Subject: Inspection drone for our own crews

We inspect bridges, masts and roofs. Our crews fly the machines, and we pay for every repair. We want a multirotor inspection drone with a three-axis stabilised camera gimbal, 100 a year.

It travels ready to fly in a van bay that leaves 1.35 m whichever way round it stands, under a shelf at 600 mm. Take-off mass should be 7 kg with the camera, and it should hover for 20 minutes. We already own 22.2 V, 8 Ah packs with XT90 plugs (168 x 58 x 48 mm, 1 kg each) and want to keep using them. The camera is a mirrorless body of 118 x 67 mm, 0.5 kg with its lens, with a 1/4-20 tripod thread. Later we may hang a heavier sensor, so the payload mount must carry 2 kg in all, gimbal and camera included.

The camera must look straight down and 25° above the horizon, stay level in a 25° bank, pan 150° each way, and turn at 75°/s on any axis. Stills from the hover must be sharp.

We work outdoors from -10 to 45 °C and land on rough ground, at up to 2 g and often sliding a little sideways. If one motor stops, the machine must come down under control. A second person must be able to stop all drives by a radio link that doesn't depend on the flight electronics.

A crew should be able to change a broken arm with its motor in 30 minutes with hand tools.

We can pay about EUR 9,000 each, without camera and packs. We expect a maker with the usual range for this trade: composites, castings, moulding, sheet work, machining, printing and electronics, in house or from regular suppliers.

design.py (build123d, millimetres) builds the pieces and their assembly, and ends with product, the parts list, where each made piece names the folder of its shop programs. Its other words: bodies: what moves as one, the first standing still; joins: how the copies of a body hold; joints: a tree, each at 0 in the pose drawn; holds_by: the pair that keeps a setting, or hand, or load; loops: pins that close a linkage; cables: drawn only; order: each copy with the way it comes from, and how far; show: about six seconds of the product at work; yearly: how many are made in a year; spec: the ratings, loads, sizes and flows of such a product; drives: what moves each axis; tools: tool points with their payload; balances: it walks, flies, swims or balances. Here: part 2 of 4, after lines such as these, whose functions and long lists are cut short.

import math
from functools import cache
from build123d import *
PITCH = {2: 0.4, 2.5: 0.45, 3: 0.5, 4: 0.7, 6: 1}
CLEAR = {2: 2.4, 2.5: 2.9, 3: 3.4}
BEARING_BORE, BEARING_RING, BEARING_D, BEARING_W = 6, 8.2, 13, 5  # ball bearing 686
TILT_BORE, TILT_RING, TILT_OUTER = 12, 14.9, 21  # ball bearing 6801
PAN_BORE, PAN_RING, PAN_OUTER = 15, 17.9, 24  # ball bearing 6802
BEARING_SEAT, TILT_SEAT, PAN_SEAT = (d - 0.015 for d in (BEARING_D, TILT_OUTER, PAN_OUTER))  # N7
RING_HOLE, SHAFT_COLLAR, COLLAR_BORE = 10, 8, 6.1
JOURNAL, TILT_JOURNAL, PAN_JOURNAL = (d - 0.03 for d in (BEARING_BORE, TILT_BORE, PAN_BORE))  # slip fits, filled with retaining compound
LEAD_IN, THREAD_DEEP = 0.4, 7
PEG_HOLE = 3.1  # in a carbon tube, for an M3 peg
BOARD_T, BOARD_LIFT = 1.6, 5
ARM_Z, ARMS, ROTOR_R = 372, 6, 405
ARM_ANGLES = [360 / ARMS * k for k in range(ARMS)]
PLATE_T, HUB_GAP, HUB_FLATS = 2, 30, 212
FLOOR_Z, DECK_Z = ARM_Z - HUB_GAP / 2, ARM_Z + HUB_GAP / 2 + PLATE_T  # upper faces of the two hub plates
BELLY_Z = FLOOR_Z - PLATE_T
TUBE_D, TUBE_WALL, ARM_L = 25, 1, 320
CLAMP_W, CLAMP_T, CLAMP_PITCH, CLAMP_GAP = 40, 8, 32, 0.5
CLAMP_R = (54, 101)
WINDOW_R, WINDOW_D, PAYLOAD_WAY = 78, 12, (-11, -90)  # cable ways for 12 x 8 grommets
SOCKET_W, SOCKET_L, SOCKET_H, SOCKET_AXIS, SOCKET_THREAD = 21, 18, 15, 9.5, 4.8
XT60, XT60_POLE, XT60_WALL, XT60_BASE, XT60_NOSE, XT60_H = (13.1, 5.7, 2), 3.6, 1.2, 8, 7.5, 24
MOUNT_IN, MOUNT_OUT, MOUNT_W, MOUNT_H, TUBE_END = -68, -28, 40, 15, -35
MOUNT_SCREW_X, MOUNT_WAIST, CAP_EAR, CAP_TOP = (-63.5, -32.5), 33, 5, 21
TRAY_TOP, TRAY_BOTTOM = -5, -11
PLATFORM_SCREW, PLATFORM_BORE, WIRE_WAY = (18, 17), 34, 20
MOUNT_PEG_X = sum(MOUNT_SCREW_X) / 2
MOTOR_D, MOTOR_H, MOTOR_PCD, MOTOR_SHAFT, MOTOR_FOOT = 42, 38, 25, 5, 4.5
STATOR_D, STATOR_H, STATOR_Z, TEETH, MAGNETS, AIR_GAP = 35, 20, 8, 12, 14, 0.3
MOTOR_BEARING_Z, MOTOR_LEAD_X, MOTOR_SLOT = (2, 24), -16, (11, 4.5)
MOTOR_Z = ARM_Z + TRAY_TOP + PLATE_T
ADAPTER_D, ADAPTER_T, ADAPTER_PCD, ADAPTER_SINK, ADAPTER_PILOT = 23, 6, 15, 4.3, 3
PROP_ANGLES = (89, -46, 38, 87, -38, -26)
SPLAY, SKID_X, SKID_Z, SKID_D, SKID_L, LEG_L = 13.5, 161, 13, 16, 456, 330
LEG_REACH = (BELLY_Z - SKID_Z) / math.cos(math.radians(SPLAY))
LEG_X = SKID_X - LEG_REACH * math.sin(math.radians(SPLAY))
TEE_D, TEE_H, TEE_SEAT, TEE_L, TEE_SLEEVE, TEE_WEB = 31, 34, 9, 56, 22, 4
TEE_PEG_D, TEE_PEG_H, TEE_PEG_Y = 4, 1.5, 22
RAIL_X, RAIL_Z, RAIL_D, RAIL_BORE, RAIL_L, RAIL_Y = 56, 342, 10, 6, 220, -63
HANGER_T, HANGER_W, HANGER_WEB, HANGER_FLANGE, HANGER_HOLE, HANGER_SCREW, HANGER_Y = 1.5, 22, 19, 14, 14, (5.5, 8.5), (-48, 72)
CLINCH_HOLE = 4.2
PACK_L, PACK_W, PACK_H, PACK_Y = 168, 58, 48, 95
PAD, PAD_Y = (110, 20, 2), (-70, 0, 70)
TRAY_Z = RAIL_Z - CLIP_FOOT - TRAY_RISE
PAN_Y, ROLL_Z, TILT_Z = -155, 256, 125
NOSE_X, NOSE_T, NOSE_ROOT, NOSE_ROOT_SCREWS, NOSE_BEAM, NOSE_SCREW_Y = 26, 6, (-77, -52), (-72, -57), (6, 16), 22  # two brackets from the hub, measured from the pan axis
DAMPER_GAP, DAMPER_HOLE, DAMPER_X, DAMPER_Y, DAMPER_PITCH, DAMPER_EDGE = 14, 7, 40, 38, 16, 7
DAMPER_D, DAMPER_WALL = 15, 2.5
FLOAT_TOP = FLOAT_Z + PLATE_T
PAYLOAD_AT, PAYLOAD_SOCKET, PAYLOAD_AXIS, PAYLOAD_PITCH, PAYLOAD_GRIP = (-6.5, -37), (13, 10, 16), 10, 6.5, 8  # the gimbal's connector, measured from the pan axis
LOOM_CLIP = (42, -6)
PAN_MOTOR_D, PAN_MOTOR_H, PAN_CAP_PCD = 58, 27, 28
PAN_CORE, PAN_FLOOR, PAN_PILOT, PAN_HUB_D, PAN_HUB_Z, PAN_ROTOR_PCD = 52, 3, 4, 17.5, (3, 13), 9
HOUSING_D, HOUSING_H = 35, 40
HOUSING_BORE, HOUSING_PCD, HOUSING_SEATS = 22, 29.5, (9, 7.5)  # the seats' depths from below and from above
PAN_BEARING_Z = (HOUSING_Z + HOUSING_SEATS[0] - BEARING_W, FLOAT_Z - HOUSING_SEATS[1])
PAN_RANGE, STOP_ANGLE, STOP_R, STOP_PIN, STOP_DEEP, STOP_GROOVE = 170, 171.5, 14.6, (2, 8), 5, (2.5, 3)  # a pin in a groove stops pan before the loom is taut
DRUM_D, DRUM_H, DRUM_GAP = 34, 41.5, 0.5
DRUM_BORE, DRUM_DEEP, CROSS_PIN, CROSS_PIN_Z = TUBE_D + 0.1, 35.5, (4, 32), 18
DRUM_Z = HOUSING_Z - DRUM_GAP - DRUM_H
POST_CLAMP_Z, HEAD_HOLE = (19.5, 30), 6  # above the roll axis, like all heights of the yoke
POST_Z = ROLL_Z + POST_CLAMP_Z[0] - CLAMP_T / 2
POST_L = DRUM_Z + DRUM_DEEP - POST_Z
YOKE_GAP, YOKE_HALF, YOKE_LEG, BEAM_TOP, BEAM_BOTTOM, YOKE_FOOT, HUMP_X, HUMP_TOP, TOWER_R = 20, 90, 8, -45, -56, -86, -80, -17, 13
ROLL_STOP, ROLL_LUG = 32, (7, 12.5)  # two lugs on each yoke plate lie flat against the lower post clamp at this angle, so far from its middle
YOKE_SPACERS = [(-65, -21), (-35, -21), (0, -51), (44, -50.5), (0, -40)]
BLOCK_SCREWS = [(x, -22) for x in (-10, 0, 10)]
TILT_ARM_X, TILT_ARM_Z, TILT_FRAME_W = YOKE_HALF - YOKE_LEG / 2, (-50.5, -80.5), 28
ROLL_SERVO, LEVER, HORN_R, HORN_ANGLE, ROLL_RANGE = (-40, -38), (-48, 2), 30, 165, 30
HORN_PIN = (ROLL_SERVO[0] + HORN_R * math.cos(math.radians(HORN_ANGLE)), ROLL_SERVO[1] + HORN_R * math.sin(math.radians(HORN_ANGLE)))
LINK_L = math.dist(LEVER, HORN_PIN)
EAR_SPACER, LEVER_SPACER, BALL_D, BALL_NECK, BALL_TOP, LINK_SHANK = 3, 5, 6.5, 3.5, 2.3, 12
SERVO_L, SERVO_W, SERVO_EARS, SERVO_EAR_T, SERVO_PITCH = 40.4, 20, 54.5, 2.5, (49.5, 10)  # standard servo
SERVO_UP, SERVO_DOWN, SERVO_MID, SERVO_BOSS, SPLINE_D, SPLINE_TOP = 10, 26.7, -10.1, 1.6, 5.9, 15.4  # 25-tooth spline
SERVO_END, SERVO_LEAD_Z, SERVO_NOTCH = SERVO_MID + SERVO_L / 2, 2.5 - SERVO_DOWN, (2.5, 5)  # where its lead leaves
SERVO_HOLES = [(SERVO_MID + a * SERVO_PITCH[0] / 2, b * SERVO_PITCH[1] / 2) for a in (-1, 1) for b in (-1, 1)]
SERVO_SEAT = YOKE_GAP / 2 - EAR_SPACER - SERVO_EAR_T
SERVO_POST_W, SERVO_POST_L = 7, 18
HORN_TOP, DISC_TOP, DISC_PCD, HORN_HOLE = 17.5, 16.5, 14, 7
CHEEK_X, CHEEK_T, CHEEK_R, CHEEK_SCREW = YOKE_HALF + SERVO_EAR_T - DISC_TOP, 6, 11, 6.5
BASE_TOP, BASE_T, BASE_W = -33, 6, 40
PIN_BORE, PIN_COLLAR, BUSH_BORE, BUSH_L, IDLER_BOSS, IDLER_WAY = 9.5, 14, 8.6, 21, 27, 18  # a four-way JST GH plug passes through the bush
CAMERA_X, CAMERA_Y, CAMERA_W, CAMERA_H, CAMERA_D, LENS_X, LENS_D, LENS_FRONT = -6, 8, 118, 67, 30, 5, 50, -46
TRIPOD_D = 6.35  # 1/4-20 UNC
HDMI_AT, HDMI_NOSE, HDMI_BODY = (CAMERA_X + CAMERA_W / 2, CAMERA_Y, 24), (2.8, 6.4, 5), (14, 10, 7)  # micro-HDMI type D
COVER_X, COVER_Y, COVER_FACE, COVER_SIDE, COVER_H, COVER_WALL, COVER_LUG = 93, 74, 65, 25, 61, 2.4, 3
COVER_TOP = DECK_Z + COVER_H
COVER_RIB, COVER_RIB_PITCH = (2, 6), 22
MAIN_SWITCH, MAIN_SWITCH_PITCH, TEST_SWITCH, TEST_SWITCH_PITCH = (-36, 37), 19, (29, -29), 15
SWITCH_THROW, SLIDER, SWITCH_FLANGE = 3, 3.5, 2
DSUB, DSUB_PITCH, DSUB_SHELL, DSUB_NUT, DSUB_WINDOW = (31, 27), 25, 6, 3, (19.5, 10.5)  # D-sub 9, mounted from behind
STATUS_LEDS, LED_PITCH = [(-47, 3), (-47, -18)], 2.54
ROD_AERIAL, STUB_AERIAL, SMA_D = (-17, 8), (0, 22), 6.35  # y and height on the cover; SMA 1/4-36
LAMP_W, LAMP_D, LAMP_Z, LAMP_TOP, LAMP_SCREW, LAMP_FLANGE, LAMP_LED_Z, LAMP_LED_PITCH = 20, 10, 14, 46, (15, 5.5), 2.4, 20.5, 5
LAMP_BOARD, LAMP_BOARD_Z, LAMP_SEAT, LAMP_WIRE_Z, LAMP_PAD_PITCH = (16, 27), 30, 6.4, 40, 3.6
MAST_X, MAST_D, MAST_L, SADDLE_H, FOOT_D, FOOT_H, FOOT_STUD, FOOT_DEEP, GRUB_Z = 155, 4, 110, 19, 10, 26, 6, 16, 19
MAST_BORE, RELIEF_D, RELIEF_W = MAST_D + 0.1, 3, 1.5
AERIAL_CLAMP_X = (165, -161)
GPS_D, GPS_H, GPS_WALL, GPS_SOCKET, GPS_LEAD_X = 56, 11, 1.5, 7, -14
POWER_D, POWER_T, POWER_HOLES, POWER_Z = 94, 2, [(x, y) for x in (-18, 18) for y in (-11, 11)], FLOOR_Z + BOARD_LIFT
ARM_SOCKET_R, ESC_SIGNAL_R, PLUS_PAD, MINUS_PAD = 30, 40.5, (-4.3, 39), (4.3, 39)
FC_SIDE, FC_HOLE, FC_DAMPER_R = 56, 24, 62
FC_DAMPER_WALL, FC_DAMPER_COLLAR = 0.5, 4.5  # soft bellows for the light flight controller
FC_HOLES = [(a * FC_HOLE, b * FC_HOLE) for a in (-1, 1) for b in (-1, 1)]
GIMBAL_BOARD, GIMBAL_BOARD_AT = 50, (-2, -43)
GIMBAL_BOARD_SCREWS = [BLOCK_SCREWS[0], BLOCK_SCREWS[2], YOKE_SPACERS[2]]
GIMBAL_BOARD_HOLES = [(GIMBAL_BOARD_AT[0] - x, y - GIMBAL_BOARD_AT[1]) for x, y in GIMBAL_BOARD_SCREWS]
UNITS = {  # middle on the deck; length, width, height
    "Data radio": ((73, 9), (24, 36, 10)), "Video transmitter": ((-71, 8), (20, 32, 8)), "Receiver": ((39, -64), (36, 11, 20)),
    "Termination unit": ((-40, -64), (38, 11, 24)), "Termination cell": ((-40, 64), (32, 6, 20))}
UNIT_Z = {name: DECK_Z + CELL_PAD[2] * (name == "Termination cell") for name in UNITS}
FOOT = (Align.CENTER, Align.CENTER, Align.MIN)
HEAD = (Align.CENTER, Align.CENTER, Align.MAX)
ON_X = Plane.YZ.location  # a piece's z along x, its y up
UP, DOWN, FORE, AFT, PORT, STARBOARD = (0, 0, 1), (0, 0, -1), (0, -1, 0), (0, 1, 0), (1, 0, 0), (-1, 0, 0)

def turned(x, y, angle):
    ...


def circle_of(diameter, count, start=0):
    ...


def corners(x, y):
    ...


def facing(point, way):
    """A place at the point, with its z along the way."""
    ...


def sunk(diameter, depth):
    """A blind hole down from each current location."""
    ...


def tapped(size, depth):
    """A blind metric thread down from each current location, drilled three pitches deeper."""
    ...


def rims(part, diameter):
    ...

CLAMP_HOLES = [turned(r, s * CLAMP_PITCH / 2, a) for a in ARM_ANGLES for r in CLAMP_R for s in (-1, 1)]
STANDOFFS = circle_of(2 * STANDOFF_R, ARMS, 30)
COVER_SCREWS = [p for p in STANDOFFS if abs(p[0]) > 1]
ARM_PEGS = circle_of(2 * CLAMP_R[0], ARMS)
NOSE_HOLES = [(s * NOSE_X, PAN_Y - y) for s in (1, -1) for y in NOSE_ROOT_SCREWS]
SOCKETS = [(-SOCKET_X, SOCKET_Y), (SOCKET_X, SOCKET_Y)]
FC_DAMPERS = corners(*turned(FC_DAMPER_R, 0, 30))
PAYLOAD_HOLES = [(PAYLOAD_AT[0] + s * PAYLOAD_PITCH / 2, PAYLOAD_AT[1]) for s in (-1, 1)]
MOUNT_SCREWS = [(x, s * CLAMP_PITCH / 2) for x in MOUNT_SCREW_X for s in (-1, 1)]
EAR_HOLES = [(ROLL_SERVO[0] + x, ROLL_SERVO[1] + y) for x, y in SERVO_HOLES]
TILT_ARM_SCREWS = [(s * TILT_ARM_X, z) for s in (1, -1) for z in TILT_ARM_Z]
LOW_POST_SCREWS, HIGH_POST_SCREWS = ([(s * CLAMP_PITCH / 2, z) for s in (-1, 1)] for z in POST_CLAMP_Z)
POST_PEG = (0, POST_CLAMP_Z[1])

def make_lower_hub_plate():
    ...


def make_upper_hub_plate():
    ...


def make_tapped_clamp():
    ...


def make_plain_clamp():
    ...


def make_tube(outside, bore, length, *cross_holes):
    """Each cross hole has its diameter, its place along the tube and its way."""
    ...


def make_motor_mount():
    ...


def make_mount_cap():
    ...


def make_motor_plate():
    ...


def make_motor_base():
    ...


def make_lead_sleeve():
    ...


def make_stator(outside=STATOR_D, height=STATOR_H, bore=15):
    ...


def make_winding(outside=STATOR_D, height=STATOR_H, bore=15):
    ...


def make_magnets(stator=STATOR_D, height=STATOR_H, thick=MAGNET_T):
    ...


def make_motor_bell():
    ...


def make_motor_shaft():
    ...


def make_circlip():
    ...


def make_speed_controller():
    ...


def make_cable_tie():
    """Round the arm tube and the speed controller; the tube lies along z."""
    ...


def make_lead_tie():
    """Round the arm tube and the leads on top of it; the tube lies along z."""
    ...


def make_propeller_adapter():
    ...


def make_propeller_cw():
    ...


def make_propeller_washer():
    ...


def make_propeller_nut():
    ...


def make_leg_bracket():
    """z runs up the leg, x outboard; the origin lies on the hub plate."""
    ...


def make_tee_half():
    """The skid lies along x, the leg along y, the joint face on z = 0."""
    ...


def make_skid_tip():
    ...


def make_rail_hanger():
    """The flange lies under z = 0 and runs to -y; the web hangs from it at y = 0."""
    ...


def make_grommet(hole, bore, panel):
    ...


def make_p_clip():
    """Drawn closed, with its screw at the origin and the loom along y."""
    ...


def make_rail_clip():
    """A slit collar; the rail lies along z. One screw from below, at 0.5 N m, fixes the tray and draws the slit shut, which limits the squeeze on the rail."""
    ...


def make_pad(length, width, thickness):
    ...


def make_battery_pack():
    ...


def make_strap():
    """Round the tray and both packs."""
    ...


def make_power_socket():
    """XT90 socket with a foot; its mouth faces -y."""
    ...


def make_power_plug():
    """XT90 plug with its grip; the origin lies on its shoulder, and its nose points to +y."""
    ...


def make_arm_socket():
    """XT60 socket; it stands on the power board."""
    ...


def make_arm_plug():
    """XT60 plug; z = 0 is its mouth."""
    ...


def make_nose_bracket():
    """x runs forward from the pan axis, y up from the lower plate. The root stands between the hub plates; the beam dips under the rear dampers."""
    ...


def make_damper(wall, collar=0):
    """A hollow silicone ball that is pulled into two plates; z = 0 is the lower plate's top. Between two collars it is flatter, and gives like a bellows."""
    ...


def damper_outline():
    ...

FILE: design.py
def make_floating_plate():
    with BuildPart() as plate:
        with BuildSketch():
            add(damper_outline())
            Circle((PAN_OUTER + 0.2) / 2, mode=Mode.SUBTRACT)  # for the motor's pilot, with notches for the housing's screws
            with PolarLocations(0, 2, angular_range=180):
                SlotCenterToCenter(HOUSING_PCD, CLEAR[2.5], mode=Mode.SUBTRACT)
        extrude(amount=PLATE_T)
        with Locations(*PAYLOAD_HOLES, LOOM_CLIP):
            Hole(CLEAR[3] / 2)
    return plate.part


def make_payload_socket():
    """Its mouth faces -x."""
    with BuildPart() as socket:
        Box(*PAYLOAD_SOCKET, align=FOOT)
        chamfer(socket.edges().filter_by(Axis.X).group_by(Axis.Z)[-1], 1.5)
        with Locations((-PAYLOAD_SOCKET[0] / 2, 0, PAYLOAD_AXIS)):
            Box(14, 7, 9, mode=Mode.SUBTRACT)
        with Locations(*[facing((s * PAYLOAD_PITCH / 2, 0, 0), DOWN) for s in (-1, 1)]):
            sunk(3, SOCKET_THREAD)
    return socket.part


def make_payload_plug():
    """The origin lies on its shoulder, and its nose points to +x."""
    with BuildPart() as plug:
        Box(PAYLOAD_GRIP, 9, 12, align=(Align.MAX, Align.CENTER, Align.CENTER))
        fillet(plug.edges().filter_by(Axis.X), 2)
        Box(6.5, 7.04, 9.04, align=(Align.MIN, Align.CENTER, Align.CENTER))
    return plug.part


def make_pan_housing():
    """Holds the two bearings that carry the gimbal."""
    with BuildPart() as housing:
        Cylinder(HOUSING_D / 2, HOUSING_H, align=FOOT)
        Hole(HOUSING_BORE / 2)
        for place, depth in zip((facing((0, 0, 0), DOWN), Pos(0, 0, HOUSING_H)), HOUSING_SEATS):
            with Locations(place):
                sunk(PAN_SEAT, depth)
        chamfer(rims(housing, HOUSING_D) + rims(housing, PAN_SEAT).filter_by(lambda e: not 1 < e.center().Z < HOUSING_H - 1), LEAD_IN)
        with Locations((0, 0, HOUSING_H)):
            with PolarLocations(HOUSING_PCD / 2, 4):
                tapped(2.5, 6)
        with BuildSketch():  # the stop pin's groove
            SlotArc(CenterArc((0, 0), STOP_R, -90 - STOP_ANGLE, 2 * STOP_ANGLE), STOP_GROOVE[0])
        extrude(amount=STOP_GROOVE[1], mode=Mode.SUBTRACT)
    return housing.part


def make_pan_stator():
    """A motor without bearings of its own. Its base holds encoder and driver, lies on the floating plate at z = 0, and has a pilot in the housing."""
    way, pilot, cup = PAN_HUB_D / 2 + 1, PAN_OUTER / 2 - 0.03, HOUSING_PCD / 2 + 3.5
    with BuildPart() as stator:
        with BuildSketch(Plane.XZ):
            Polygon((way, -PAN_PILOT), (pilot, -PAN_PILOT), (pilot, 0), (PAN_MOTOR_D / 2, 0), (PAN_MOTOR_D / 2, 6), (cup + 3, 6), (cup + 3, 8), (PAN_CORE / 2, 8), (PAN_CORE / 2, 21), (cup, 21),
                    (cup, PAN_FLOOR), (way, PAN_FLOOR), align=None)
        revolve(axis=Axis.Z)
        with Locations(*circle_of(HOUSING_PCD, 4)):
            Hole(CLEAR[2.5] / 2)
    return stator.part


def make_pan_rotor():
    """Its hub is screwed to the spindle's end, and stands on the upper bearing's inner ring."""
    rim, inside, hub, foot = PAN_MOTOR_D / 2, PAN_CORE / 2 + AIR_GAP, PAN_HUB_D / 2, PAN_BEARING_Z[1] + BEARING_W - FLOAT_TOP
    with BuildPart() as rotor:
        with BuildSketch(Plane.XZ):
            Polygon((0, PAN_HUB_Z[0]), (PAN_BORE / 2, PAN_HUB_Z[0]), (PAN_BORE / 2, foot), (hub, foot), (hub, 22.5), (inside, 22.5), (inside, 6.5), (rim, 6.5), (rim, PAN_MOTOR_H - 4),
                    (rim - 7, PAN_MOTOR_H), (hub - 1.5, PAN_MOTOR_H), (hub - 1.5, PAN_HUB_Z[1]), (0, PAN_HUB_Z[1]), align=None)
        revolve(axis=Axis.Z)
        with Locations(*circle_of(PAN_ROTOR_PCD, 4, 45)):
            Hole(CLEAR[2.5] / 2)
        with Locations(*[(x, y, PAN_MOTOR_H) for x, y in circle_of(PAN_CAP_PCD, 2)]):  # for the two screws that hold the bell on its hub
            sunk(3, 4.2)
    return rotor.part


def make_post_adapter():
    """The pan spindle, and under it the drum in which the post is bonded and pinned; z = 0 is the drum's mouth."""
    r, shoulder, end = DRUM_D / 2, PAN_BEARING_Z[0] - 0.1 - DRUM_Z, FLOAT_TOP + PAN_HUB_Z[0] - DRUM_Z
    with BuildPart() as adapter:
        with BuildSketch(Plane.XZ):
            Polygon((0, DRUM_DEEP), (DRUM_BORE / 2, DRUM_DEEP), (DRUM_BORE / 2, LEAD_IN), (DRUM_BORE / 2 + LEAD_IN, 0), (r - 1, 0), (r, 1), (r, DRUM_H - LEAD_IN), (r - LEAD_IN, DRUM_H),
                    (PAN_HUB_D / 2, DRUM_H), (PAN_HUB_D / 2, shoulder), (PAN_JOURNAL / 2, shoulder), (PAN_JOURNAL / 2, end - LEAD_IN), (PAN_JOURNAL / 2 - LEAD_IN, end), (0, end), align=None)
        revolve(axis=Axis.Z)
        with Locations(*[(x, y, end) for x, y in circle_of(PAN_ROTOR_PCD, 4, 45)]):
            tapped(2.5, THREAD_DEEP)
        with Locations((0, -STOP_R, DRUM_H)):
            sunk(STOP_PIN[0], STOP_DEEP)
        with Locations(facing((0, 0, CROSS_PIN_Z), PORT)):
            Hole(CROSS_PIN[0] / 2)
    return adapter.part


def post_plate(lever):
    """Carries the roll shaft at its origin; the front one has the lever for the pushrod, and slips over the heads of the upper clamp's screws."""
    edge, top, low = CLAMP_W / 2 + 1, POST_CLAMP_Z[1] + CLAMP_T / 2 + 1, POST_CLAMP_Z[0] - CLAMP_T / 2 - 1
    left = [(-edge, top), (LEVER[0] - 7.5, LEVER[1] - 1), (LEVER[0] + 1, LEVER[1] - 7), (-27, 13), (-16, 9)] if lever else [(-edge, top), (-edge, low)]
    with BuildPart() as plate:
        with BuildSketch() as outline:
            Polygon((7, -9), (edge, low), (edge, top), *[(11, top), (6, top - 7), (-6, top - 7), (-11, top)] * lever, *left, (-7, -9), align=None)
            fillet(outline.vertices(), 3.2)
        extrude(amount=PLATE_T)
        with Locations((0, 0), *LOW_POST_SCREWS, LEVER if lever else POST_PEG):
            Hole(CLEAR[3] / 2)
        with Locations(*HIGH_POST_SCREWS):
            Hole((HEAD_HOLE if lever else CLEAR[3]) / 2)
    return plate.part


def make_front_post_plate():
    return post_plate(True)


def make_rear_post_plate():
    return post_plate(False)


def make_yoke_plate():
    inner = YOKE_HALF - YOKE_LEG
    heel, toe = (turned(x, POST_Z - ROLL_Z, -ROLL_STOP) for x in ROLL_LUG)
    tower = [(TOWER_R + 3, -2), toe, heel, (10, heel[1] + 0.5), (5, TOWER_R)]
    with BuildPart() as plate:
        with BuildSketch() as outline:
            Polygon((-YOKE_HALF, YOKE_FOOT), (-inner, YOKE_FOOT), (-inner, BEAM_BOTTOM), (inner, BEAM_BOTTOM), (inner, YOKE_FOOT), (YOKE_HALF, YOKE_FOOT), (YOKE_HALF, BEAM_TOP),
                    (2 * TOWER_R, BEAM_TOP), *tower, *[(-x, y) for x, y in tower[::-1]], (-TOWER_R - 4, HUMP_TOP), (HUMP_X, HUMP_TOP), (HUMP_X, BEAM_TOP), (-YOKE_HALF, BEAM_TOP), align=None)
            fillet(outline.vertices().filter_by(lambda v: abs(v.X) < 3 * TOWER_R and v.Y < 0), 9)
            fillet(outline.vertices().filter_by(lambda v: v.Y > toe[1] - 0.01), 1)
            fillet(outline.vertices().filter_by(lambda v: abs(v.X) > 5 * TOWER_R), 3.2)
            with Locations((ROLL_SERVO[0] + SERVO_MID, ROLL_SERVO[1])):
                RectangleRounded(SERVO_L + 0.6, SERVO_W + 0.6, 1.6, mode=Mode.SUBTRACT)
            with Locations((ROLL_SERVO[0] + SERVO_END, ROLL_SERVO[1])):  # lets the servo's lead through
                RectangleRounded(2 * SERVO_NOTCH[0], SERVO_NOTCH[1], 1.6, mode=Mode.SUBTRACT)
        extrude(amount=PLATE_T)
        Hole(RING_HOLE / 2)  # keeps the bearing's outer ring in
        with Locations(*YOKE_SPACERS, *BLOCK_SCREWS, *EAR_HOLES, *TILT_ARM_SCREWS):
            Hole(CLEAR[3] / 2)
    return plate.part


def make_roll_block():
    low = BLOCK_SCREWS[0][1] - 4
    with BuildPart() as block:
        with BuildSketch() as outline:
            Polygon((-14, low), (14, low), (14, low + 8), (9, 10), (-9, 10), (-14, low + 8), align=None)
            fillet(outline.vertices().group_by(Axis.Y)[-1], 7)
            fillet(outline.vertices().filter_by(lambda v: v.Y < low + 9), 2)
        extrude(amount=YOKE_GAP / 2, both=True)
        Hole(BEARING_SEAT / 2)
        chamfer(rims(block, BEARING_SEAT), LEAD_IN)
        with Locations(*BLOCK_SCREWS):
            Hole((3 - PITCH[3]) / 2)
        with Locations(*[facing((x, y, s * YOKE_GAP / 2), (0, 0, s)) for x, y in BLOCK_SCREWS for s in (-1, 1)]):
            sunk(3, 8)
    return block.part


def make_roll_shaft():
    with BuildPart() as shaft:
        Cylinder(JOURNAL / 2, HUB_GAP - 0.2)
        chamfer(shaft.edges().filter_by(GeomType.CIRCLE), 0.3)
        Cylinder(SHAFT_COLLAR / 2, YOKE_GAP - 2 * BEARING_W - 0.1)
        with Locations(*[facing((0, 0, s * (HUB_GAP / 2 - 0.1)), (0, 0, s)) for s in (-1, 1)]):
            tapped(3, THREAD_DEEP)
    return shaft.part


def make_roll_collar():
    with BuildPart() as collar:
        Cylinder(SHAFT_COLLAR / 2, (HUB_GAP - YOKE_GAP) / 2, align=FOOT)
        Hole(COLLAR_BORE / 2)
    return collar.part


def make_servo_post():
    with BuildPart() as post:
        with BuildSketch():
            RectangleRounded(SERVO_POST_W, SERVO_POST_L, 2)
        extrude(amount=YOKE_GAP / 2 + SERVO_SEAT)
        with GridLocations(0, SERVO_PITCH[1], 1, 2):
            Hole(3 / 2)
    return post.part


def tilt_arm(drive):
    """The tilt axis is z; y runs up to the yoke's beam; z = 0 is the outer face of the drive arm and the inner face of the idler arm."""
    rise = ROLL_Z - TILT_Z
    top, half, neck = rise + BEAM_TOP, YOKE_GAP / 2, rise + YOKE_FOOT
    low = -SERVO_MID - SERVO_EARS / 2 - 1.5 if drive else 0
    side = [(TILT_FRAME_W / 2, low), (TILT_FRAME_W / 2, neck - 12), (half, neck - 4), (half, top)] if drive else [(half, low), (half, top)]
    with BuildPart() as arm:
        with BuildSketch() as outline:
            Polygon(*side, *[(-x, y) for x, y in side[::-1]], align=None)
            if not drive:
                Circle(IDLER_BOSS / 2)
            fillet(outline.vertices().filter_by(lambda v: v.Y < top - 1 and (drive or v.Y > 1)), 5)
            with Locations((0, rise + sum(TILT_ARM_Z) / 2)):
                SlotOverall(20, 11, rotation=90, mode=Mode.SUBTRACT)
            if drive:
                with Locations((0, -SERVO_MID)):
                    RectangleRounded(SERVO_W + 0.6, SERVO_L + 0.6, 1.6, mode=Mode.SUBTRACT)
            else:
                with Locations((0, neck / 2 + 7)):
                    SlotOverall(26, 11, rotation=90, mode=Mode.SUBTRACT)
        extrude(amount=-YOKE_LEG)
        if drive:
            with Locations(*[(y, -x) for x, y in SERVO_HOLES]):
                Hole(3 / 2)
        else:
            Hole(IDLER_WAY / 2)
            sunk(TILT_SEAT, BEARING_W)
            chamfer(rims(arm, TILT_SEAT).sort_by(Axis.Z)[-1], LEAD_IN)
        with Locations(*[facing((s * half, rise + z, -YOKE_LEG / 2), (s, 0, 0)) for s in (-1, 1) for z in TILT_ARM_Z]):
            tapped(3, THREAD_DEEP)
    return arm.part


def make_drive_arm():
    return tilt_arm(True)


def make_idler_arm():
    return tilt_arm(False)


def cheek(drive):
    """The tilt axis is z, and z = 0 the inner face."""
    with BuildPart() as plate:
        with BuildSketch() as outline:
            Circle(CHEEK_R)
            Rectangle(2 * CHEEK_R, BASE_T - BASE_TOP, align=(Align.CENTER, Align.MAX))
            fillet(outline.vertices().group_by(Axis.Y)[0], 2)
        extrude(amount=CHEEK_T)
        Hole((HORN_HOLE if drive else TILT_BORE) / 2)
        with Locations(*[(s * CHEEK_SCREW, BASE_TOP - BASE_T / 2) for s in (-1, 1)], *circle_of(DISC_PCD, 4, 45) * drive):
            Hole(CLEAR[3] / 2)
    return plate.part


def make_drive_cheek():
    return cheek(True)


def make_idler_cheek():
    return cheek(False)


def make_tilt_pin():
    """Pressed into the idler cheek from z = 0; hollow for the cradle's leads."""
    collar = YOKE_HALF - YOKE_LEG - CHEEK_X
    with BuildPart() as pin:
        Cylinder((TILT_BORE + 0.03) / 2, CHEEK_T, align=FOOT)
        with Locations((0, 0, CHEEK_T)):
            Cylinder(TILT_JOURNAL / 2, collar + BEARING_W, align=FOOT)
            Cylinder(PIN_COLLAR / 2, collar, align=FOOT)
        chamfer([pin.edges().sort_by(Axis.Z)[k] for k in (0, -1)], 0.3)
        Hole(PIN_BORE / 2)
    return pin.part


def make_cradle_base():
    end = CHEEK_X - CHEEK_T
    side = [(end, CHEEK_R), (end - 22, BASE_W / 2), (22 - end, BASE_W / 2), (-end, CHEEK_R)]
    with BuildPart() as base:
        with BuildSketch() as outline:
            Polygon(*side, *[(x, -y) for x, y in side[::-1]], align=None)
            fillet(outline.vertices().filter_by(lambda v: abs(v.X) < end - 1), 20)
            with Locations((LENS_X, CAMERA_Y - 2)):  # the camera slides here for balance
                SlotOverall(18, TRIPOD_D + 0.45, rotation=90, mode=Mode.SUBTRACT)
            with Locations((-30, 0)):
                RectangleRounded(46, 26, 6, mode=Mode.SUBTRACT)
            with Locations((32, 0)):
                RectangleRounded(30, 26, 6, mode=Mode.SUBTRACT)
        extrude(amount=-BASE_T)
        with Locations(*[facing((x, y, -BASE_T / 2), (x, 0, 0)) for x, y in corners(end, CHEEK_SCREW)]):
            tapped(3, THREAD_DEEP)
    return base.part


def make_servo_case():
    with BuildPart() as case:
        with BuildSketch(Plane.XY.offset(-SERVO_DOWN)):
            with Locations((SERVO_MID, 0)):
                RectangleRounded(SERVO_L, SERVO_W, 1.5)
        extrude(amount=SERVO_DOWN + SERVO_UP)
        for z in (SERVO_UP - 5, 6 - SERVO_DOWN):  # seams between lid, middle and floor
            with BuildSketch(Plane.XY.offset(z)):
                with Locations((SERVO_MID, 0)):
                    Rectangle(SERVO_L + 1, SERVO_W + 1)
                    RectangleRounded(SERVO_L - 0.5, SERVO_W - 0.5, 1.3, mode=Mode.SUBTRACT)
            extrude(amount=0.3, mode=Mode.SUBTRACT)
        with BuildSketch():
            with Locations((SERVO_MID, 0)):
                RectangleRounded(SERVO_EARS, SERVO_W, 1.6)
            with Locations(*SERVO_HOLES):
                Circle(CLEAR[3] / 2, mode=Mode.SUBTRACT)  # in the ears' brass eyelets
        extrude(amount=SERVO_EAR_T)
        with BuildSketch(Plane.XY.offset(SERVO_UP)):
            Circle(13 / 2)
            with Locations((-8, 0)):
                Circle(10 / 2)
        extrude(amount=SERVO_BOSS)
        with Locations((SERVO_END, 0, SERVO_LEAD_Z)):  # the lead's sleeve
            Box(3, 4.5, 2.5)
        with Locations((0, 0, SERVO_UP + SERVO_BOSS)):
            sunk(SPLINE_D + 0.1, 8)
    return case.part


def spline_outline(play=0):
    with BuildSketch() as outline:
        Polygon(*[turned(SPLINE_D / 2 + play - 0.3 * (k % 2), 0, 360 / 50 * k) for k in range(50)], align=None)
    return outline.sketch


def make_servo_output():
    with BuildPart() as output:
        with Locations((0, 0, SERVO_UP + SERVO_BOSS)):
            Cylinder(SPLINE_D / 2, 7.9, align=HEAD)
        extrude(Pos(0, 0, SERVO_UP + SERVO_BOSS) * spline_outline(), SPLINE_TOP - SERVO_UP - SERVO_BOSS)
        with Locations((0, 0, SPLINE_TOP)):
            sunk(3, 6)
    return output.part


def servo_horn(arm):
    low, top = SERVO_UP + SERVO_BOSS + 0.5, HORN_TOP if arm else DISC_TOP
    with BuildPart() as horn:
        with BuildSketch(Plane.XY.offset(low)):
            Circle(5.5 if arm else 10)
        extrude(amount=top - low)
        if arm:
            with BuildSketch(Plane.XY.offset(top)):
                Polygon((0, -5.5), (HORN_R + 1, -4), (HORN_R + 1, 4), (0, 5.5), align=None)
                with Locations((HORN_R + 1, 0)):
                    Circle(4)
            extrude(amount=-4)
        extrude(Pos(0, 0, low) * spline_outline(0.02), SPLINE_TOP - low, mode=Mode.SUBTRACT)
        Hole(3.2 / 2)
        with Locations(*([(HORN_R, 0), (HORN_R - 6, 0)] if arm else circle_of(DISC_PCD, 4, 45))):
            Hole(3 / 2)
    return horn.part


def make_servo_arm():
    return servo_horn(True)


def make_servo_disc():
    return servo_horn(False)


def make_link_ball():
    with BuildPart() as ball:
        Sphere(BALL_D / 2)
        split(bisect_by=Plane.XY.offset(BALL_TOP), keep=Keep.BOTTOM)
        Cylinder(4.6 / 2, BALL_NECK, align=HEAD)
        Hole(3.1 / 2)
    return ball.part


def make_link_eye():
    with BuildPart() as eye:
        Cylinder(4.6, 3)
        with Locations(facing((3, 0, 0), PORT)):
            Cone(1.5, 2.2, 3, align=FOOT)
        with Locations(facing((LINK_SHANK, 0, 0), PORT)):
            Cylinder(2.2, LINK_SHANK - 6, align=HEAD)
            sunk(2, 7)
        Sphere(BALL_D / 2 + 0.03, mode=Mode.SUBTRACT)
    return eye.part


def make_camera_body():
    """The origin lies on the cradle's base, under the tilt axis."""
    left, front = CAMERA_X - CAMERA_W / 2, CAMERA_Y - CAMERA_D / 2
    with BuildPart() as camera:
        with BuildSketch():
            with Locations((CAMERA_X, CAMERA_Y)):
                RectangleRounded(CAMERA_W, CAMERA_D, 5)
        extrude(amount=CAMERA_H)
        fillet(camera.faces().sort_by(Axis.Z)[-1].edges(), 2)
        with BuildSketch():  # the grip
            with Locations((left + 15.5, front)):
                RectangleRounded(30, 28, 11)
        grip = extrude(amount=CAMERA_H - 4, mode=Mode.PRIVATE)
        add(grip.fillet(2, grip.faces().sort_by(Axis.Z)[-1].edges()))
        with Locations((left + 11, CAMERA_Y + 5, CAMERA_H), (left + 30, CAMERA_Y + 5, CAMERA_H)):  # two dials
            Cylinder(8, 3, align=FOOT)
        with Locations((left + 15.5, front - 6, CAMERA_H - 4)):  # the release
            Cylinder(4.5, 2, align=FOOT)
        with Locations((left + CAMERA_W - 13, CAMERA_Y + 6, CAMERA_H - 7)):  # the finder
            Box(22, CAMERA_D - 4, 18)
        with Locations((LENS_X + 2, CAMERA_Y, CAMERA_H)):  # the shoe
            Box(19, 18, 2, align=FOOT)
            Box(13, 18, 2, align=FOOT, mode=Mode.SUBTRACT)
        with Locations((CAMERA_X - 8, CAMERA_Y + CAMERA_D / 2, CAMERA_H / 2 - 6)):  # the screen
            Box(76, 4, 44)
        with Locations(*[facing((x, CAMERA_Y, CAMERA_H - 12), AFT) for x in (left, left + CAMERA_W)]):  # two strap lugs
            Cylinder(3.5, 2)
        with Locations(Pos(*HDMI_AT) * ON_X):
            Box(*HDMI_NOSE[:2], HDMI_NOSE[2] + 0.5, align=HEAD, mode=Mode.SUBTRACT)
        with Locations(facing((LENS_X, front, -BASE_TOP), FORE)):
            Cylinder(LENS_D / 2 + 4, 5, align=FOOT)
        with Locations(facing((LENS_X, front - 5, -BASE_TOP), FORE)):
            add(make_lens())
        with Locations(facing((LENS_X, CAMERA_Y, 0), DOWN)):
            sunk(TRIPOD_D, 6)
    return camera.part


def make_lens():
    """Along z, from the camera's mount."""
    length = CAMERA_Y - CAMERA_D / 2 - 5 - LENS_FRONT
    with BuildPart() as lens:
        with BuildSketch(Plane.XZ):
            r = LENS_D / 2
            Polygon((0, 0), (r + 1, 0), (r + 1, 9), (r, 9), (r, 11), (r + 1, 11), (r + 1, length - 8), (r - 2.5, length - 6), (r - 2.5, length), (r - 6, length), (12, length - 4), (12, length - 6), (0, length - 6), align=None)
        revolve(axis=Axis.Z)
    return lens.part


def make_lens_glass():
    with BuildPart() as glass:
        with BuildSketch(Plane.XZ):
            with BuildLine():
                Polyline((0, 4), (0, 0), (12, 0), (12, 1.5))
                RadiusArc((12, 1.5), (0, 4), -31)
            make_face()
        revolve(axis=Axis.Z)
    return glass.part


def make_video_plug():
    """Angled; its nose points to -z."""
    with BuildPart() as plug:
        Box(*HDMI_BODY, align=FOOT)
        fillet(plug.edges().filter_by(Axis.Z), 2)
        Box(HDMI_NOSE[0] + 0.04, HDMI_NOSE[1] + 0.04, HDMI_NOSE[2], align=HEAD)
    return plug.part


def make_camera_screw():
    with BuildPart() as screw:
        Cylinder(7, 3, align=FOOT)
        chamfer(screw.edges().sort_by(Axis.Z)[-1], 0.8)
        Cylinder(TRIPOD_D / 2, BASE_T + 4.5, align=HEAD)
        with Locations((0, 0, 3)):
            Box(14, 1.5, 3, mode=Mode.SUBTRACT)
    return screw.part


# ---- Cover, lamps, aerials and GPS


def make_cover():
    side = [(COVER_FACE, -COVER_Y), (COVER_X, -COVER_SIDE), (COVER_X, COVER_SIDE), (COVER_FACE, COVER_Y)]
    with BuildSketch() as outline:
        Polygon(*side, *[(-x, -y) for x, y in side], align=None)
        fillet(outline.vertices(), 3.5)
    with BuildPart() as cover:
        extrude(outline.sketch, COVER_H)
        chamfer(cover.faces().sort_by(Axis.Z)[-1].edges(), 0.5)
        for x, y in COVER_SCREWS:  # four feet, each between two gussets
            foot = Location((x, y, 0), math.degrees(math.atan2(y, x)))
            with BuildSketch(Plane(foot * Rot(90, 0, 0))):
                Polygon((-8, 0), (4.5, 0), (4.5, COVER_LUG), (-8, COVER_LUG + 13), align=None)
            extrude(amount=5.5, both=True)
            with Locations(foot * Pos(-1, 0, COVER_LUG)):
                Box(11.5, 8, 14, align=FOOT, mode=Mode.SUBTRACT)
        extrude(offset(outline.sketch, -COVER_WALL, mode=Mode.PRIVATE), COVER_H - COVER_WALL, mode=Mode.SUBTRACT)
        with BuildSketch(Plane.XY.offset(COVER_H - COVER_WALL)):  # ribs under the top
            with GridLocations(COVER_RIB_PITCH, 0, 2, 1):
                Rectangle(COVER_RIB[0], 2 * COVER_Y - COVER_WALL)
            with GridLocations(0, COVER_RIB_PITCH, 1, 2):
                Rectangle(2 * COVER_X - COVER_WALL, COVER_RIB[0])
        extrude(amount=-COVER_RIB[1])
        with Locations(*COVER_SCREWS):
            Hole(CLEAR[3] / 2)
        with BuildSketch(Plane.XY.offset(COVER_H)):
            for (x, y), pitch, window, screw in ((MAIN_SWITCH, MAIN_SWITCH_PITCH, (9, 5), 2), (TEST_SWITCH, TEST_SWITCH_PITCH, (8, 4.5), 2), (DSUB, DSUB_PITCH, DSUB_WINDOW, 3)):
                with Locations((x, y)):
                    RectangleRounded(*window, 1)
                    with GridLocations(pitch, 0, 2, 1):
                        Circle(CLEAR[screw] / 2)
            with Locations(*STATUS_LEDS):
                Circle(3.2 / 2)
        extrude(amount=-COVER_WALL, mode=Mode.SUBTRACT)
        with Locations(facing((COVER_X, *ROD_AERIAL), PORT), facing((-COVER_X, *STUB_AERIAL), STARBOARD)):
            sunk(SMA_D + 0.35, COVER_WALL)
        for s in (-1, 1):  # the nose and tail lamps
            with Locations(*[facing((x, s * COVER_Y, LAMP_SCREW[1]), (0, s, 0)) for x in (-LAMP_SCREW[0], LAMP_SCREW[0])]):
                sunk(CLEAR[3], COVER_WALL)
            with Locations(facing((0, s * COVER_Y, LAMP_WIRE_Z), (0, s, 0))):
                sunk(8, COVER_WALL)
    return cover.part


def make_lamp_housing():
    """z = 0 lies on the cover's wall; y is the height above the deck."""
    with BuildPart() as housing:
        with BuildSketch() as foot:
            Polygon((-LAMP_W - 4, 1), (LAMP_W + 4, 1), (LAMP_W + 1, 9), (LAMP_W / 2, LAMP_Z + 3), (-LAMP_W / 2, LAMP_Z + 3), (-LAMP_W - 1, 9), align=None)
            fillet(foot.vertices().filter_by(lambda v: v.Y < LAMP_Z), 2)
        extrude(amount=LAMP_FLANGE)
        with BuildSketch():
            with Locations((0, (LAMP_Z + LAMP_TOP) / 2)):
                RectangleRounded(LAMP_W, LAMP_TOP - LAMP_Z, 2)
        extrude(amount=LAMP_D)
        fillet(housing.faces().sort_by(Axis.Z)[-1].edges(), 1)
        with Locations((0, LAMP_BOARD_Z)):
            Box(LAMP_BOARD[0] + 0.6, LAMP_BOARD[1] + 0.6, LAMP_SEAT, align=FOOT, mode=Mode.SUBTRACT)
            Box(LAMP_BOARD[0] - 1, LAMP_BOARD[1] - 3, LAMP_D - 1.6, align=FOOT, mode=Mode.SUBTRACT)
        with Locations(*[(k * LAMP_LED_PITCH, LAMP_LED_Z) for k in (-1, 0, 1)]):
            Hole(3.3 / 2)
        with Locations(*[(s * LAMP_SCREW[0], LAMP_SCREW[1]) for s in (-1, 1)]):
            Hole(CLEAR[3] / 2)
    return housing.part


def make_led():
    with BuildPart() as led:
        Cylinder(3 / 2, 5.2, align=FOOT)
        fillet(led.edges().sort_by(Axis.Z)[-1], 1.4)
        Cylinder(3.8 / 2, 1, align=FOOT)
        with GridLocations(LED_PITCH, 0, 2, 1):
            Box(0.5, 0.5, 4, align=HEAD)
    return led.part


def make_switch_body(pitch):
    """A panel slide switch; z = 0 lies under the panel."""
    with BuildPart() as body:
        with BuildSketch():
            SlotOverall(pitch + 4.5, 6.5)
        extrude(amount=-SWITCH_FLANGE)
        Box(pitch - 4, 7.5, 9, align=HEAD)
        Box(SLIDER + SWITCH_THROW + 0.1, SLIDER, 2, align=HEAD, mode=Mode.SUBTRACT)
        with GridLocations(pitch, 0, 2, 1):
            Hole(2 / 2)
    return body.part


def make_switch_slider(height):
    with BuildPart() as slider:
        with Locations((SWITCH_THROW / 2, 0, -2)):
            Box(SLIDER, SLIDER - 0.1, height + 2, align=FOOT)
        chamfer(slider.faces().sort_by(Axis.Z)[-1].edges(), 0.4)
    return slider.part


def make_service_socket():
    with BuildPart() as socket:
        with BuildSketch():
            RectangleRounded(31, 12.5, 1)
        extrude(amount=-1.5)
        Box(19, 10.5, 8, align=HEAD)
        with BuildSketch() as shell:
            Trapezoid(17, 7.9, 80)
            fillet(shell.vertices(), 2)
        extrude(amount=DSUB_SHELL)
        with Locations(*[(2.77 * (k - 4) / 2, 1.42 * (1 if k % 2 else -1), DSUB_SHELL) for k in range(9)]):
            sunk(1.2, 4)
        with GridLocations(DSUB_PITCH, 0, 2, 1):
            Cylinder(5.5 / 2, DSUB_NUT, align=HEAD)
            Hole(3 / 2)
    return socket.part


def make_aerial(root, tip, length, stud, stud_length):
    """A rubber-sleeved aerial along z, on a threaded stud."""
    with BuildPart() as aerial:
        with BuildSketch(Plane.XZ) as profile:
            Polygon((0, -stud_length), (stud / 2, -stud_length), (stud / 2, 0), (root / 2, 0), (root / 2, 0.4 * length), (tip / 2, 0.8 * length), (tip / 2, length), (0, length), align=None)
            fillet(profile.vertices().sort_by_distance((tip / 2, length))[0], tip / 3)
        revolve(axis=Axis.Z)
    return aerial.part


def make_mast_foot():
    with BuildPart() as foot:
        with BuildSketch(Plane.XZ):
            Polygon((0, -FOOT_STUD), (1.5, -FOOT_STUD), (2, 0.5 - FOOT_STUD), (2, -RELIEF_W), (RELIEF_D / 2, -RELIEF_W), (RELIEF_D / 2, 0), (FOOT_D / 2, 0), (FOOT_D / 2, FOOT_H - 3), (FOOT_D / 2 - 2, FOOT_H), (0, FOOT_H), align=None)
        revolve(axis=Axis.Z)
        with Locations((0, 0, FOOT_H)):
            sunk(MAST_BORE, FOOT_DEEP)
        with Locations(facing((0, FOOT_D / 2, GRUB_Z), AFT)):
            sunk(3, FOOT_D / 2)
    return foot.part

def make_gps_base():
    """z = 0 lies on the end of the mast."""
    r, rim = GPS_D / 2, GPS_H / 2
    with BuildPart() as base:
        with BuildSketch(Plane.XZ):
            Polygon((0, 0), (MAST_D / 2 + 0.1, 0), (MAST_D / 2 + 0.1, -GPS_SOCKET), (3.6, -GPS_SOCKET), (5, 0), (r - 5, 0), (r, rim - 2), (r, rim), (r - GPS_WALL, rim), (r - GPS_WALL, rim - 1.5),
                    (r - 5.5, GPS_WALL), (0, GPS_WALL), align=None)
        revolve(axis=Axis.Z)
        with Locations((GPS_LEAD_X, 0)):
            Hole(3.5 / 2)
    return base.part


def make_gps_lid():
    r, rim, lip = GPS_D / 2, GPS_H / 2, GPS_D / 2 - GPS_WALL - 0.2
    with BuildPart() as lid:
        with BuildSketch(Plane.XZ):
            with BuildLine():
                Polyline((r - 8, GPS_H), (0, GPS_H), (0, GPS_H - GPS_WALL), (r - 8, GPS_H - GPS_WALL), (lip - 1.2, rim + 1.5), (lip - 1.2, rim - 1.2), (lip, rim - 1.2), (lip, rim), (r, rim))
                RadiusArc((r, rim), (r - 8, GPS_H), -8.6)
            make_face()
        revolve(axis=Axis.Z)
    return lid.part


def make_unit(length, width, height, screws=()):
    """A bought module in its case or sleeve."""
    with BuildPart() as unit:
        Box(length, width, height, align=FOOT)
        fillet(unit.edges().filter_by(Axis.Z), min(length, width) / 6)
        chamfer(unit.faces().sort_by(Axis.Z)[-1].edges(), 0.5)
        for x, y in screws:
            with Locations(facing((x, y, 0), DOWN)):
                sunk(3, 5)
    return unit.part


# ---- Boards


def make_controller_plate():
    with BuildPart() as plate:
        with BuildSketch() as outline:
            Rectangle(FC_SIDE, FC_SIDE)
            x, y = FC_DAMPERS[-1]
            with GridLocations(0, 2 * y, 1, 2):
                Rectangle(2 * x + 13, 13)
            fillet(outline.vertices(), 4)
            Circle(17, mode=Mode.SUBTRACT)
        extrude(amount=PLATE_T)
        with Locations(*FC_DAMPERS):
            Hole(DAMPER_HOLE / 2)
        with Locations(*FC_HOLES):
            Hole(CLEAR[3] / 2)
    return plate.part


def square_board(width, length, corner, holes, hole=3.2):
    with BuildPart() as board:
        with BuildSketch():
            RectangleRounded(width, length, corner)
        extrude(amount=BOARD_T)
        with Locations(*holes):
            Hole(hole / 2)
    return board.part


def make_flight_controller_board():
    return square_board(FC_SIDE, FC_SIDE, 4, FC_HOLES)


def make_gimbal_board():
    return square_board(GIMBAL_BOARD, GIMBAL_BOARD, 5, GIMBAL_BOARD_HOLES)


def make_lamp_board():
    return square_board(*LAMP_BOARD, 1, [(k * LAMP_LED_PITCH, LAMP_LED_Z - LAMP_BOARD_Z + s * 1.27) for k in (-1, 0, 1) for s in (-1, 1)], 0.9)


def make_power_board():
    with BuildPart() as board:
        Cylinder(POWER_D / 2, POWER_T, align=FOOT)
        with Locations(*POWER_HOLES):
            Hole(3.2 / 2)
        with Locations(PLUS_PAD, MINUS_PAD):  # battery leads
            Hole(4.4 / 2)
        with Locations(*[turned(ARM_SOCKET_R, s * XT60_POLE, a) for a in ARM_ANGLES for s in (-1, 1)]):  # the arms' sockets
            Hole(4.5 / 2)
    return board.part


# ---- Standard fasteners


@cache
def make_screw(standard, size, length):
    head, high, key = {"ISO7380": {2.5: (4.7, 1.4, 1.5), 3: (5.7, 1.65, 2)}, "ISO4762": {2: (3.8, 2, 1.5), 2.5: (4.5, 2.5, 2), 3: (5.5, 3, 2.5)}}[standard][size]
    with BuildPart() as screw:
        with BuildSketch(Plane.XZ):
            with BuildLine():
                tip = 0.12 * size
                Polyline((0, high), (0, -length), (size / 2 - tip, -length), (size / 2, tip - length), (size / 2, 0), (head / 2, 0))
                if standard == "ISO7380":
                    Line((head / 2, 0), (head / 2, 0.15 * high))
                    ThreePointArc((head / 2, 0.15 * high), (0.37 * head, 0.7 * high), (0.21 * head, high))
                    Line((0.21 * head, high), (0, high))
                else:
                    Polyline((head / 2, 0), (head / 2, 0.9 * high), (head / 2 - 0.1 * high, high), (0, high))
            make_face()
        revolve(axis=Axis.Z)
        with BuildSketch(Plane.XY.offset(high)):
            RegularPolygon(key / 2, 6, major_radius=False)
        extrude(amount=-0.55 * high, mode=Mode.SUBTRACT)
    return screw.part


def make_tapping_screw(size, length):
    with BuildPart() as screw:
        with BuildSketch(Plane.XZ):
            Polygon((0, -length), (0.1 * size, -length), (size / 2, 0.8 * size - length), (size / 2, 0), (0.95 * size, 0), (0.95 * size, 1.4), (1.8, 2.4), (0, 2.4), align=None)
        revolve(axis=Axis.Z)
        with BuildSketch(Plane.XY.offset(2.4)):
            Rectangle(3, 0.7)
            Rectangle(0.7, 3)
        extrude(amount=-1.3, mode=Mode.SUBTRACT)
    return screw.part


def make_nut(size, flats, height, collar=0):
    with BuildPart() as nut:
        with BuildSketch():
            RegularPolygon(flats / 2, 6, major_radius=False)
        extrude(amount=height)
        if collar:
            Cylinder(flats / 2 - 0.2, height + collar, align=FOOT)
        Hole(size / 2)
    return nut.part


def make_clinch_nut():
    with BuildPart() as nut:
        Cylinder(6.3 / 2, 1.5, align=FOOT)
        Cylinder(CLINCH_HOLE / 2, 0.9, align=HEAD)
        Hole(3 / 2)
    return nut.part


def make_pin(size, length):
    """A grub screw or threaded rod, down from z = 0."""
    with BuildPart() as pin:
        Cylinder(size / 2, length, align=HEAD)
        chamfer(pin.edges().sort_by(Axis.Z)[0], 0.12 * size)
    return pin.part


def make_dowel(size, length):
    with BuildPart() as dowel:
        Cylinder(size / 2, length, align=FOOT)
        chamfer(dowel.edges().filter_by(GeomType.CIRCLE), 0.1 * size)
    return dowel.part


# ---- Places

HALF_TURN, FLIP = Rot(0, 0, 180), Rot(180, 0, 0)
SIDES = [Location(), HALF_TURN]
ARM = [Rot(0, 0, a) * Pos(0, 0, ARM_Z) for a in ARM_ANGLES]
MOUNT = [arm * Pos(ROTOR_R, 0, 0) for arm in ARM]
MOTOR = [mount * Pos(0, 0, MOTOR_Z - ARM_Z) for mount in MOUNT]
ROTOR = [Pos(motor.position) * Rot(0, 0, a) for motor, a in zip(MOTOR, PROP_ANGLES)]
PROP_SEAT = MOTOR_H + ADAPTER_T
HUB_CLAMPS = [arm * Pos(r, 0, 0) * ON_X for arm in ARM for r in CLAMP_R]
ARM_CLAMPS = [Pos(x, 0, ARM_Z) * ON_X for x in (*AERIAL_CLAMP_X, MAST_X)]
POST_CLAMPS = [Pos(0, PAN_Y, ROLL_Z + z) for z in POST_CLAMP_Z]
LEG = [side * Pos(LEG_X, 0, BELLY_Z) * Rot(0, -SPLAY, 0) for side in SIDES]
TEE = [leg * Pos(0, 0, -LEG_REACH) * ON_X for leg in LEG]
CLIP = {1: Rot(90, 0, 0), -1: HALF_TURN * Rot(90, 0, 0)}  # by the side that its ear points to
ROLL = Pos(0, PAN_Y, ROLL_Z) * Rot(90, 0, 0)  # x to the side, y up, z forward
BACK = Rot(0, 180, 0)
YOKE_FACE, POST_FACE = YOKE_GAP / 2 + PLATE_T, HUB_GAP / 2 + PLATE_T
ROLL_DRIVE = ROLL * Pos(*ROLL_SERVO, SERVO_SEAT)
HORN = ROLL_DRIVE * Rot(0, 0, HORN_ANGLE)
LINK_Z = SERVO_SEAT + HORN_TOP + BALL_NECK
LINK = ROLL * Pos(*HORN_PIN, LINK_Z) * Rot(0, 0, math.degrees(math.atan2(LEVER[1] - HORN_PIN[1], LEVER[0] - HORN_PIN[0])))
LINK_ENDS, ROD_L = [LINK, LINK * Pos(LINK_L, 0, 0) * HALF_TURN], 26
GIMBAL_PCB = ROLL * Pos(*GIMBAL_BOARD_AT, -YOKE_FACE - BOARD_LIFT) * BACK
TILT = Pos(0, PAN_Y, TILT_Z) * ON_X
TILT_DRIVE = Plane((YOKE_HALF + SERVO_EAR_T, PAN_Y, TILT_Z), x_dir=DOWN, z_dir=STARBOARD).location
CHEEKS = [TILT * way * Pos(0, 0, CHEEK_X - CHEEK_T) for way in (Location(), BACK)]
IDLER = TILT * BACK * Pos(0, 0, YOKE_HALF - YOKE_LEG)
CRADLE = Pos(0, PAN_Y, TILT_Z + BASE_TOP)
TRIGGER, TRIGGER_AT, SENSOR = (23, 10, 7), (-16, -0.5), (14, 22, 10)
FLOAT = Pos(0, PAN_Y, FLOAT_TOP)
NOSE = [Plane((s * NOSE_X, PAN_Y, FLOOR_Z), x_dir=FORE, z_dir=STARBOARD).location for s in (1, -1)]
PAYLOAD_PLUG = FLOAT * Pos(PAYLOAD_AT[0] - PAYLOAD_SOCKET[0] / 2, PAYLOAD_AT[1], PAYLOAD_AXIS)
LAMPS = [side * Pos(0, -COVER_Y, DECK_Z) * Rot(90, 0, 0) for side in SIDES]
LAMP_LEDS = [[lamp * Pos(k * LAMP_LED_PITCH, LAMP_LED_Z, LAMP_SEAT) * Rot(0, 0, 90) for k in (-1, 0, 1)] for lamp in LAMPS]
CEILING = COVER_TOP - COVER_WALL
PANEL_SWITCHES = [(MAIN_SWITCH, MAIN_SWITCH_PITCH), (TEST_SWITCH, TEST_SWITCH_PITCH)]
BOARD_FACE = YOKE_FACE + BOARD_LIFT + BOARD_T
P_CLIPS = [FLOAT * Pos(*LOOM_CLIP), ROLL * Pos(*GIMBAL_BOARD_SCREWS[1], -BOARD_FACE) * BACK * Rot(0, 0, 135)]
COVER_AERIALS = [facing((COVER_X, ROD_AERIAL[0], DECK_Z + ROD_AERIAL[1]), PORT), facing((-COVER_X, STUB_AERIAL[0], DECK_Z + STUB_AERIAL[1]), STARBOARD)]
HANGING = [(AERIAL_CLAMP_X[0], -CLAMP_PITCH / 2, FLOOR_Z), (AERIAL_CLAMP_X[1], CLAMP_PITCH / 2, FLOOR_Z)]
SMA_L = 7
SOCKET_AT = [Pos(x, y, FLOOR_Z) * HALF_TURN for x, y in SOCKETS]
PLUG_AT = [socket * Pos(0, -SOCKET_L / 2, SOCKET_AXIS) for socket in SOCKET_AT]
ARM_SOCKETS = [Rot(0, 0, a) * Pos(ARM_SOCKET_R, 0, POWER_Z + POWER_T) * Rot(0, 0, 90) for a in ARM_ANGLES]
TRAY = Pos(0, PACK_Y, TRAY_Z)


def above(points, z):
    return [Pos(x, y, z) for x, y in points]


def below(points, z):
    return [Pos(x, y, z) * FLIP for x, y in points]


def yoke_front(points, z=YOKE_FACE):
    return [ROLL * Pos(x, y, z) for x, y in points]


def yoke_back(points, z=YOKE_FACE):
    return [ROLL * Pos(x, y, -z) * BACK for x, y in points]


def spot(place, *point):
    return tuple((place * Pos(*point)).position)


if __name__ == "__main__":
    button = lambda length, size=3: make_screw("ISO7380", size, length)
    cap_screw = lambda length, size=3: make_screw("ISO4762", size, length)
    spacer = lambda length, bore=3.2: make_tube(6, bore, length)
    lock_nut, clinch_nut, tapping_screw, led = make_nut(3, 5.5, 2.4, 1.6), make_clinch_nut(), make_tapping_screw(2.9, 13), make_led()
    tapped_clamp, plain_clamp, mount, mount_cap, motor_plate = make_tapped_clamp(), make_plain_clamp(), make_motor_mount(), make_mount_cap(), make_motor_plate()
    arm_tube = make_tube(TUBE_D, TUBE_D - 2 * TUBE_WALL, ARM_L, *[(PEG_HOLE, r - (ROTOR_R + TUBE_END - ARM_L), AFT) for r in (CLAMP_R[0], ROTOR_R + MOUNT_PEG_X)])
    post = make_tube(TUBE_D, TUBE_D - 2 * TUBE_WALL, POST_L, (PEG_HOLE, ROLL_Z + POST_PEG[1] - POST_Z, AFT), (CROSS_PIN[0] + 0.1, DRUM_Z + CROSS_PIN_Z - POST_Z, PORT))
    leg_tube = make_tube(TUBE_D, TUBE_D - 2 * TUBE_WALL, LEG_L, (TEE_PEG_D + 0.2, TEE_PEG_Y - TEE_SEAT, PORT))
    skid, rail = make_tube(SKID_D, SKID_D - 2 * TUBE_WALL, SKID_L, (TEE_PEG_D + 0.2, SKID_L / 2, PORT)), make_tube(RAIL_D, RAIL_BORE, RAIL_L)
    grommet, cable_grommet, p_clip = make_grommet(HANGER_HOLE, RAIL_D - 0.5, HANGER_T), make_grommet(WINDOW_D, 8, PLATE_T), make_p_clip()
    motor_base, winding, magnets, bell, motor_shaft, circlip = make_motor_base(), make_winding(), make_magnets(), make_motor_bell(), make_motor_shaft(), make_circlip()
    motor_outer, motor_inner, lead_sleeve = make_tube(11, 7.1, 5), make_tube(6.9, MOTOR_SHAFT, 5), make_lead_sleeve()
    rings = lambda bore, ring, outer: (make_tube(outer, ring + 0.2, BEARING_W), make_tube(ring, bore, BEARING_W))
    (outer_ring, inner_ring), (tilt_outer, tilt_inner), (pan_outer, pan_inner) = rings(BEARING_BORE, BEARING_RING, BEARING_D), rings(TILT_BORE, TILT_RING, TILT_OUTER), rings(PAN_BORE, PAN_RING, PAN_OUTER)
    pad, arm_socket, arm_plug, mount_peg, lead_tie, nose_bracket = make_pad(*PAD), make_arm_socket(), make_arm_plug(), make_pin(3, 5), make_lead_tie(), make_nose_bracket()
    controller, tie, adapter, washer, dome = make_speed_controller(), make_cable_tie(), make_propeller_adapter(), make_propeller_washer(), make_propeller_nut()
    clockwise, bracket, tee, tip = make_propeller_cw(), make_leg_bracket(), make_tee_half(), make_skid_tip()
    hanger, clip, pack, strap, socket, plug = make_rail_hanger(), make_rail_clip(), make_battery_pack(), make_strap(), make_power_socket(), make_power_plug()
    damper, soft_damper = make_damper(DAMPER_WALL), make_damper(FC_DAMPER_WALL, FC_DAMPER_COLLAR)
    yoke_plate, collar, servo_post = make_yoke_plate(), make_roll_collar(), make_servo_post()
    servo, spline, ball, eye, lamp, lamp_board = make_servo_case(), make_servo_output(), make_link_ball(), make_link_eye(), make_lamp_housing(), make_lamp_board()
    standoff, yoke_spacer, lift, ear_spacer, sma_nut = spacer(HUB_GAP, 3), spacer(YOKE_GAP, 3), spacer(BOARD_LIFT), spacer(EAR_SPACER), make_nut(SMA_D, 8, 2.5)
    unit = {name: Pos(*at, UNIT_Z[name]) * make_unit(*size) for name, (at, size) in UNITS.items()}
    roll_bearings = [ROLL * Pos(0, 0, z) for z in (YOKE_GAP / 2 - BEARING_W, -YOKE_GAP / 2)]
    plain_yoke_screws = [p for p in YOKE_SPACERS + BLOCK_SCREWS if p not in GIMBAL_BOARD_SCREWS]

    assembly = Compound(children=[
        Pos(0, 0, BELLY_Z) * make_lower_hub_plate(),  # Lower hub plate-1
        Pos(0, 0, DECK_Z - PLATE_T) * make_upper_hub_plate(),  # Upper hub plate-1
        *[p * HALF_TURN * tapped_clamp for p in HUB_CLAMPS + ARM_CLAMPS],  # Tapped clamp
        *[p * tapped_clamp for p in POST_CLAMPS],  # Tapped clamp
        *[p * plain_clamp for p in HUB_CLAMPS + ARM_CLAMPS[:2]],  # Plain clamp
        *[p * HALF_TURN * plain_clamp for p in POST_CLAMPS],  # Plain clamp
        *[p * button(25) for p in above(CLAMP_HOLES, DECK_Z)],  # Clamp screw
        *[p * button(8) for p in below(CLAMP_HOLES + STANDOFFS + ARM_PEGS + NOSE_HOLES, BELLY_Z)],  # Belly screw
        *[p * standoff for p in above(STANDOFFS, FLOOR_Z)],  # Hub standoff
        *[p * button(8) for p in above([q for q in STANDOFFS if q not in COVER_SCREWS] + NOSE_HOLES, DECK_Z)],  # Deck screw
        *[p * Pos(TUBE_END - ARM_L, 0, 0) * ON_X * arm_tube for p in MOUNT],  # Arm tube
        *[p * mount for p in MOUNT[:4]],  # Motor mount
        *[p * mount for p in MOUNT[4:]],  # Front motor mount
        *[p * mount_cap for p in MOUNT[:4]],  # Mount cap
        *[p * mount_cap for p in MOUNT[4:]],  # Front mount cap
        *[p * q * cap_screw(12) for p in MOUNT for q in above(MOUNT_SCREWS, CAP_EAR)],  # Cap screw
        *[p * Pos(MOUNT_PEG_X, 0, 0.2 - MOUNT_H) * FLIP * mount_peg for p in MOUNT],  # Mount peg
        *[p * Pos(0, 0, TRAY_TOP) * motor_plate for p in MOUNT],  # Motor plate
        *[p * q * button(8) for p in MOTOR for q in above(corners(*PLATFORM_SCREW), 0)],  # Motor plate screw
        *[p * q * button(6) for p in MOTOR for q in below(circle_of(MOTOR_PCD, 4, 45), -PLATE_T)],  # Motor screw
        *[p * motor_base for p in MOTOR],  # Motor base
        *[p * Pos(0, 0, STATOR_Z) * make_stator() for p in MOTOR],  # Motor stator
        *[p * Pos(0, 0, STATOR_Z) * winding for p in MOTOR],  # Motor winding
        *[p * Pos(MOTOR_LEAD_X, 0) * lead_sleeve for p in MOTOR],  # Motor lead sleeve
        *[p * Pos(0, 0, z) * motor_outer for p in MOTOR for z in MOTOR_BEARING_Z],  # Motor bearing outer ring
        *[p * Pos(0, 0, z) * motor_inner for p in ROTOR for z in MOTOR_BEARING_Z],  # Motor bearing inner ring
        *[p * bell for p in ROTOR],  # Motor bell
        *[p * Pos(0, 0, STATOR_Z) * magnets for p in ROTOR],  # Motor magnets
        *[p * motor_shaft for p in ROTOR],  # Motor shaft
        *[p * Pos(0, 0, MOTOR_BEARING_Z[0]) * circlip for p in ROTOR],  # Motor circlip
        *[p * Pos(TUBE_END, 0, -MOUNT_H) * controller for p in MOUNT],  # Speed controller
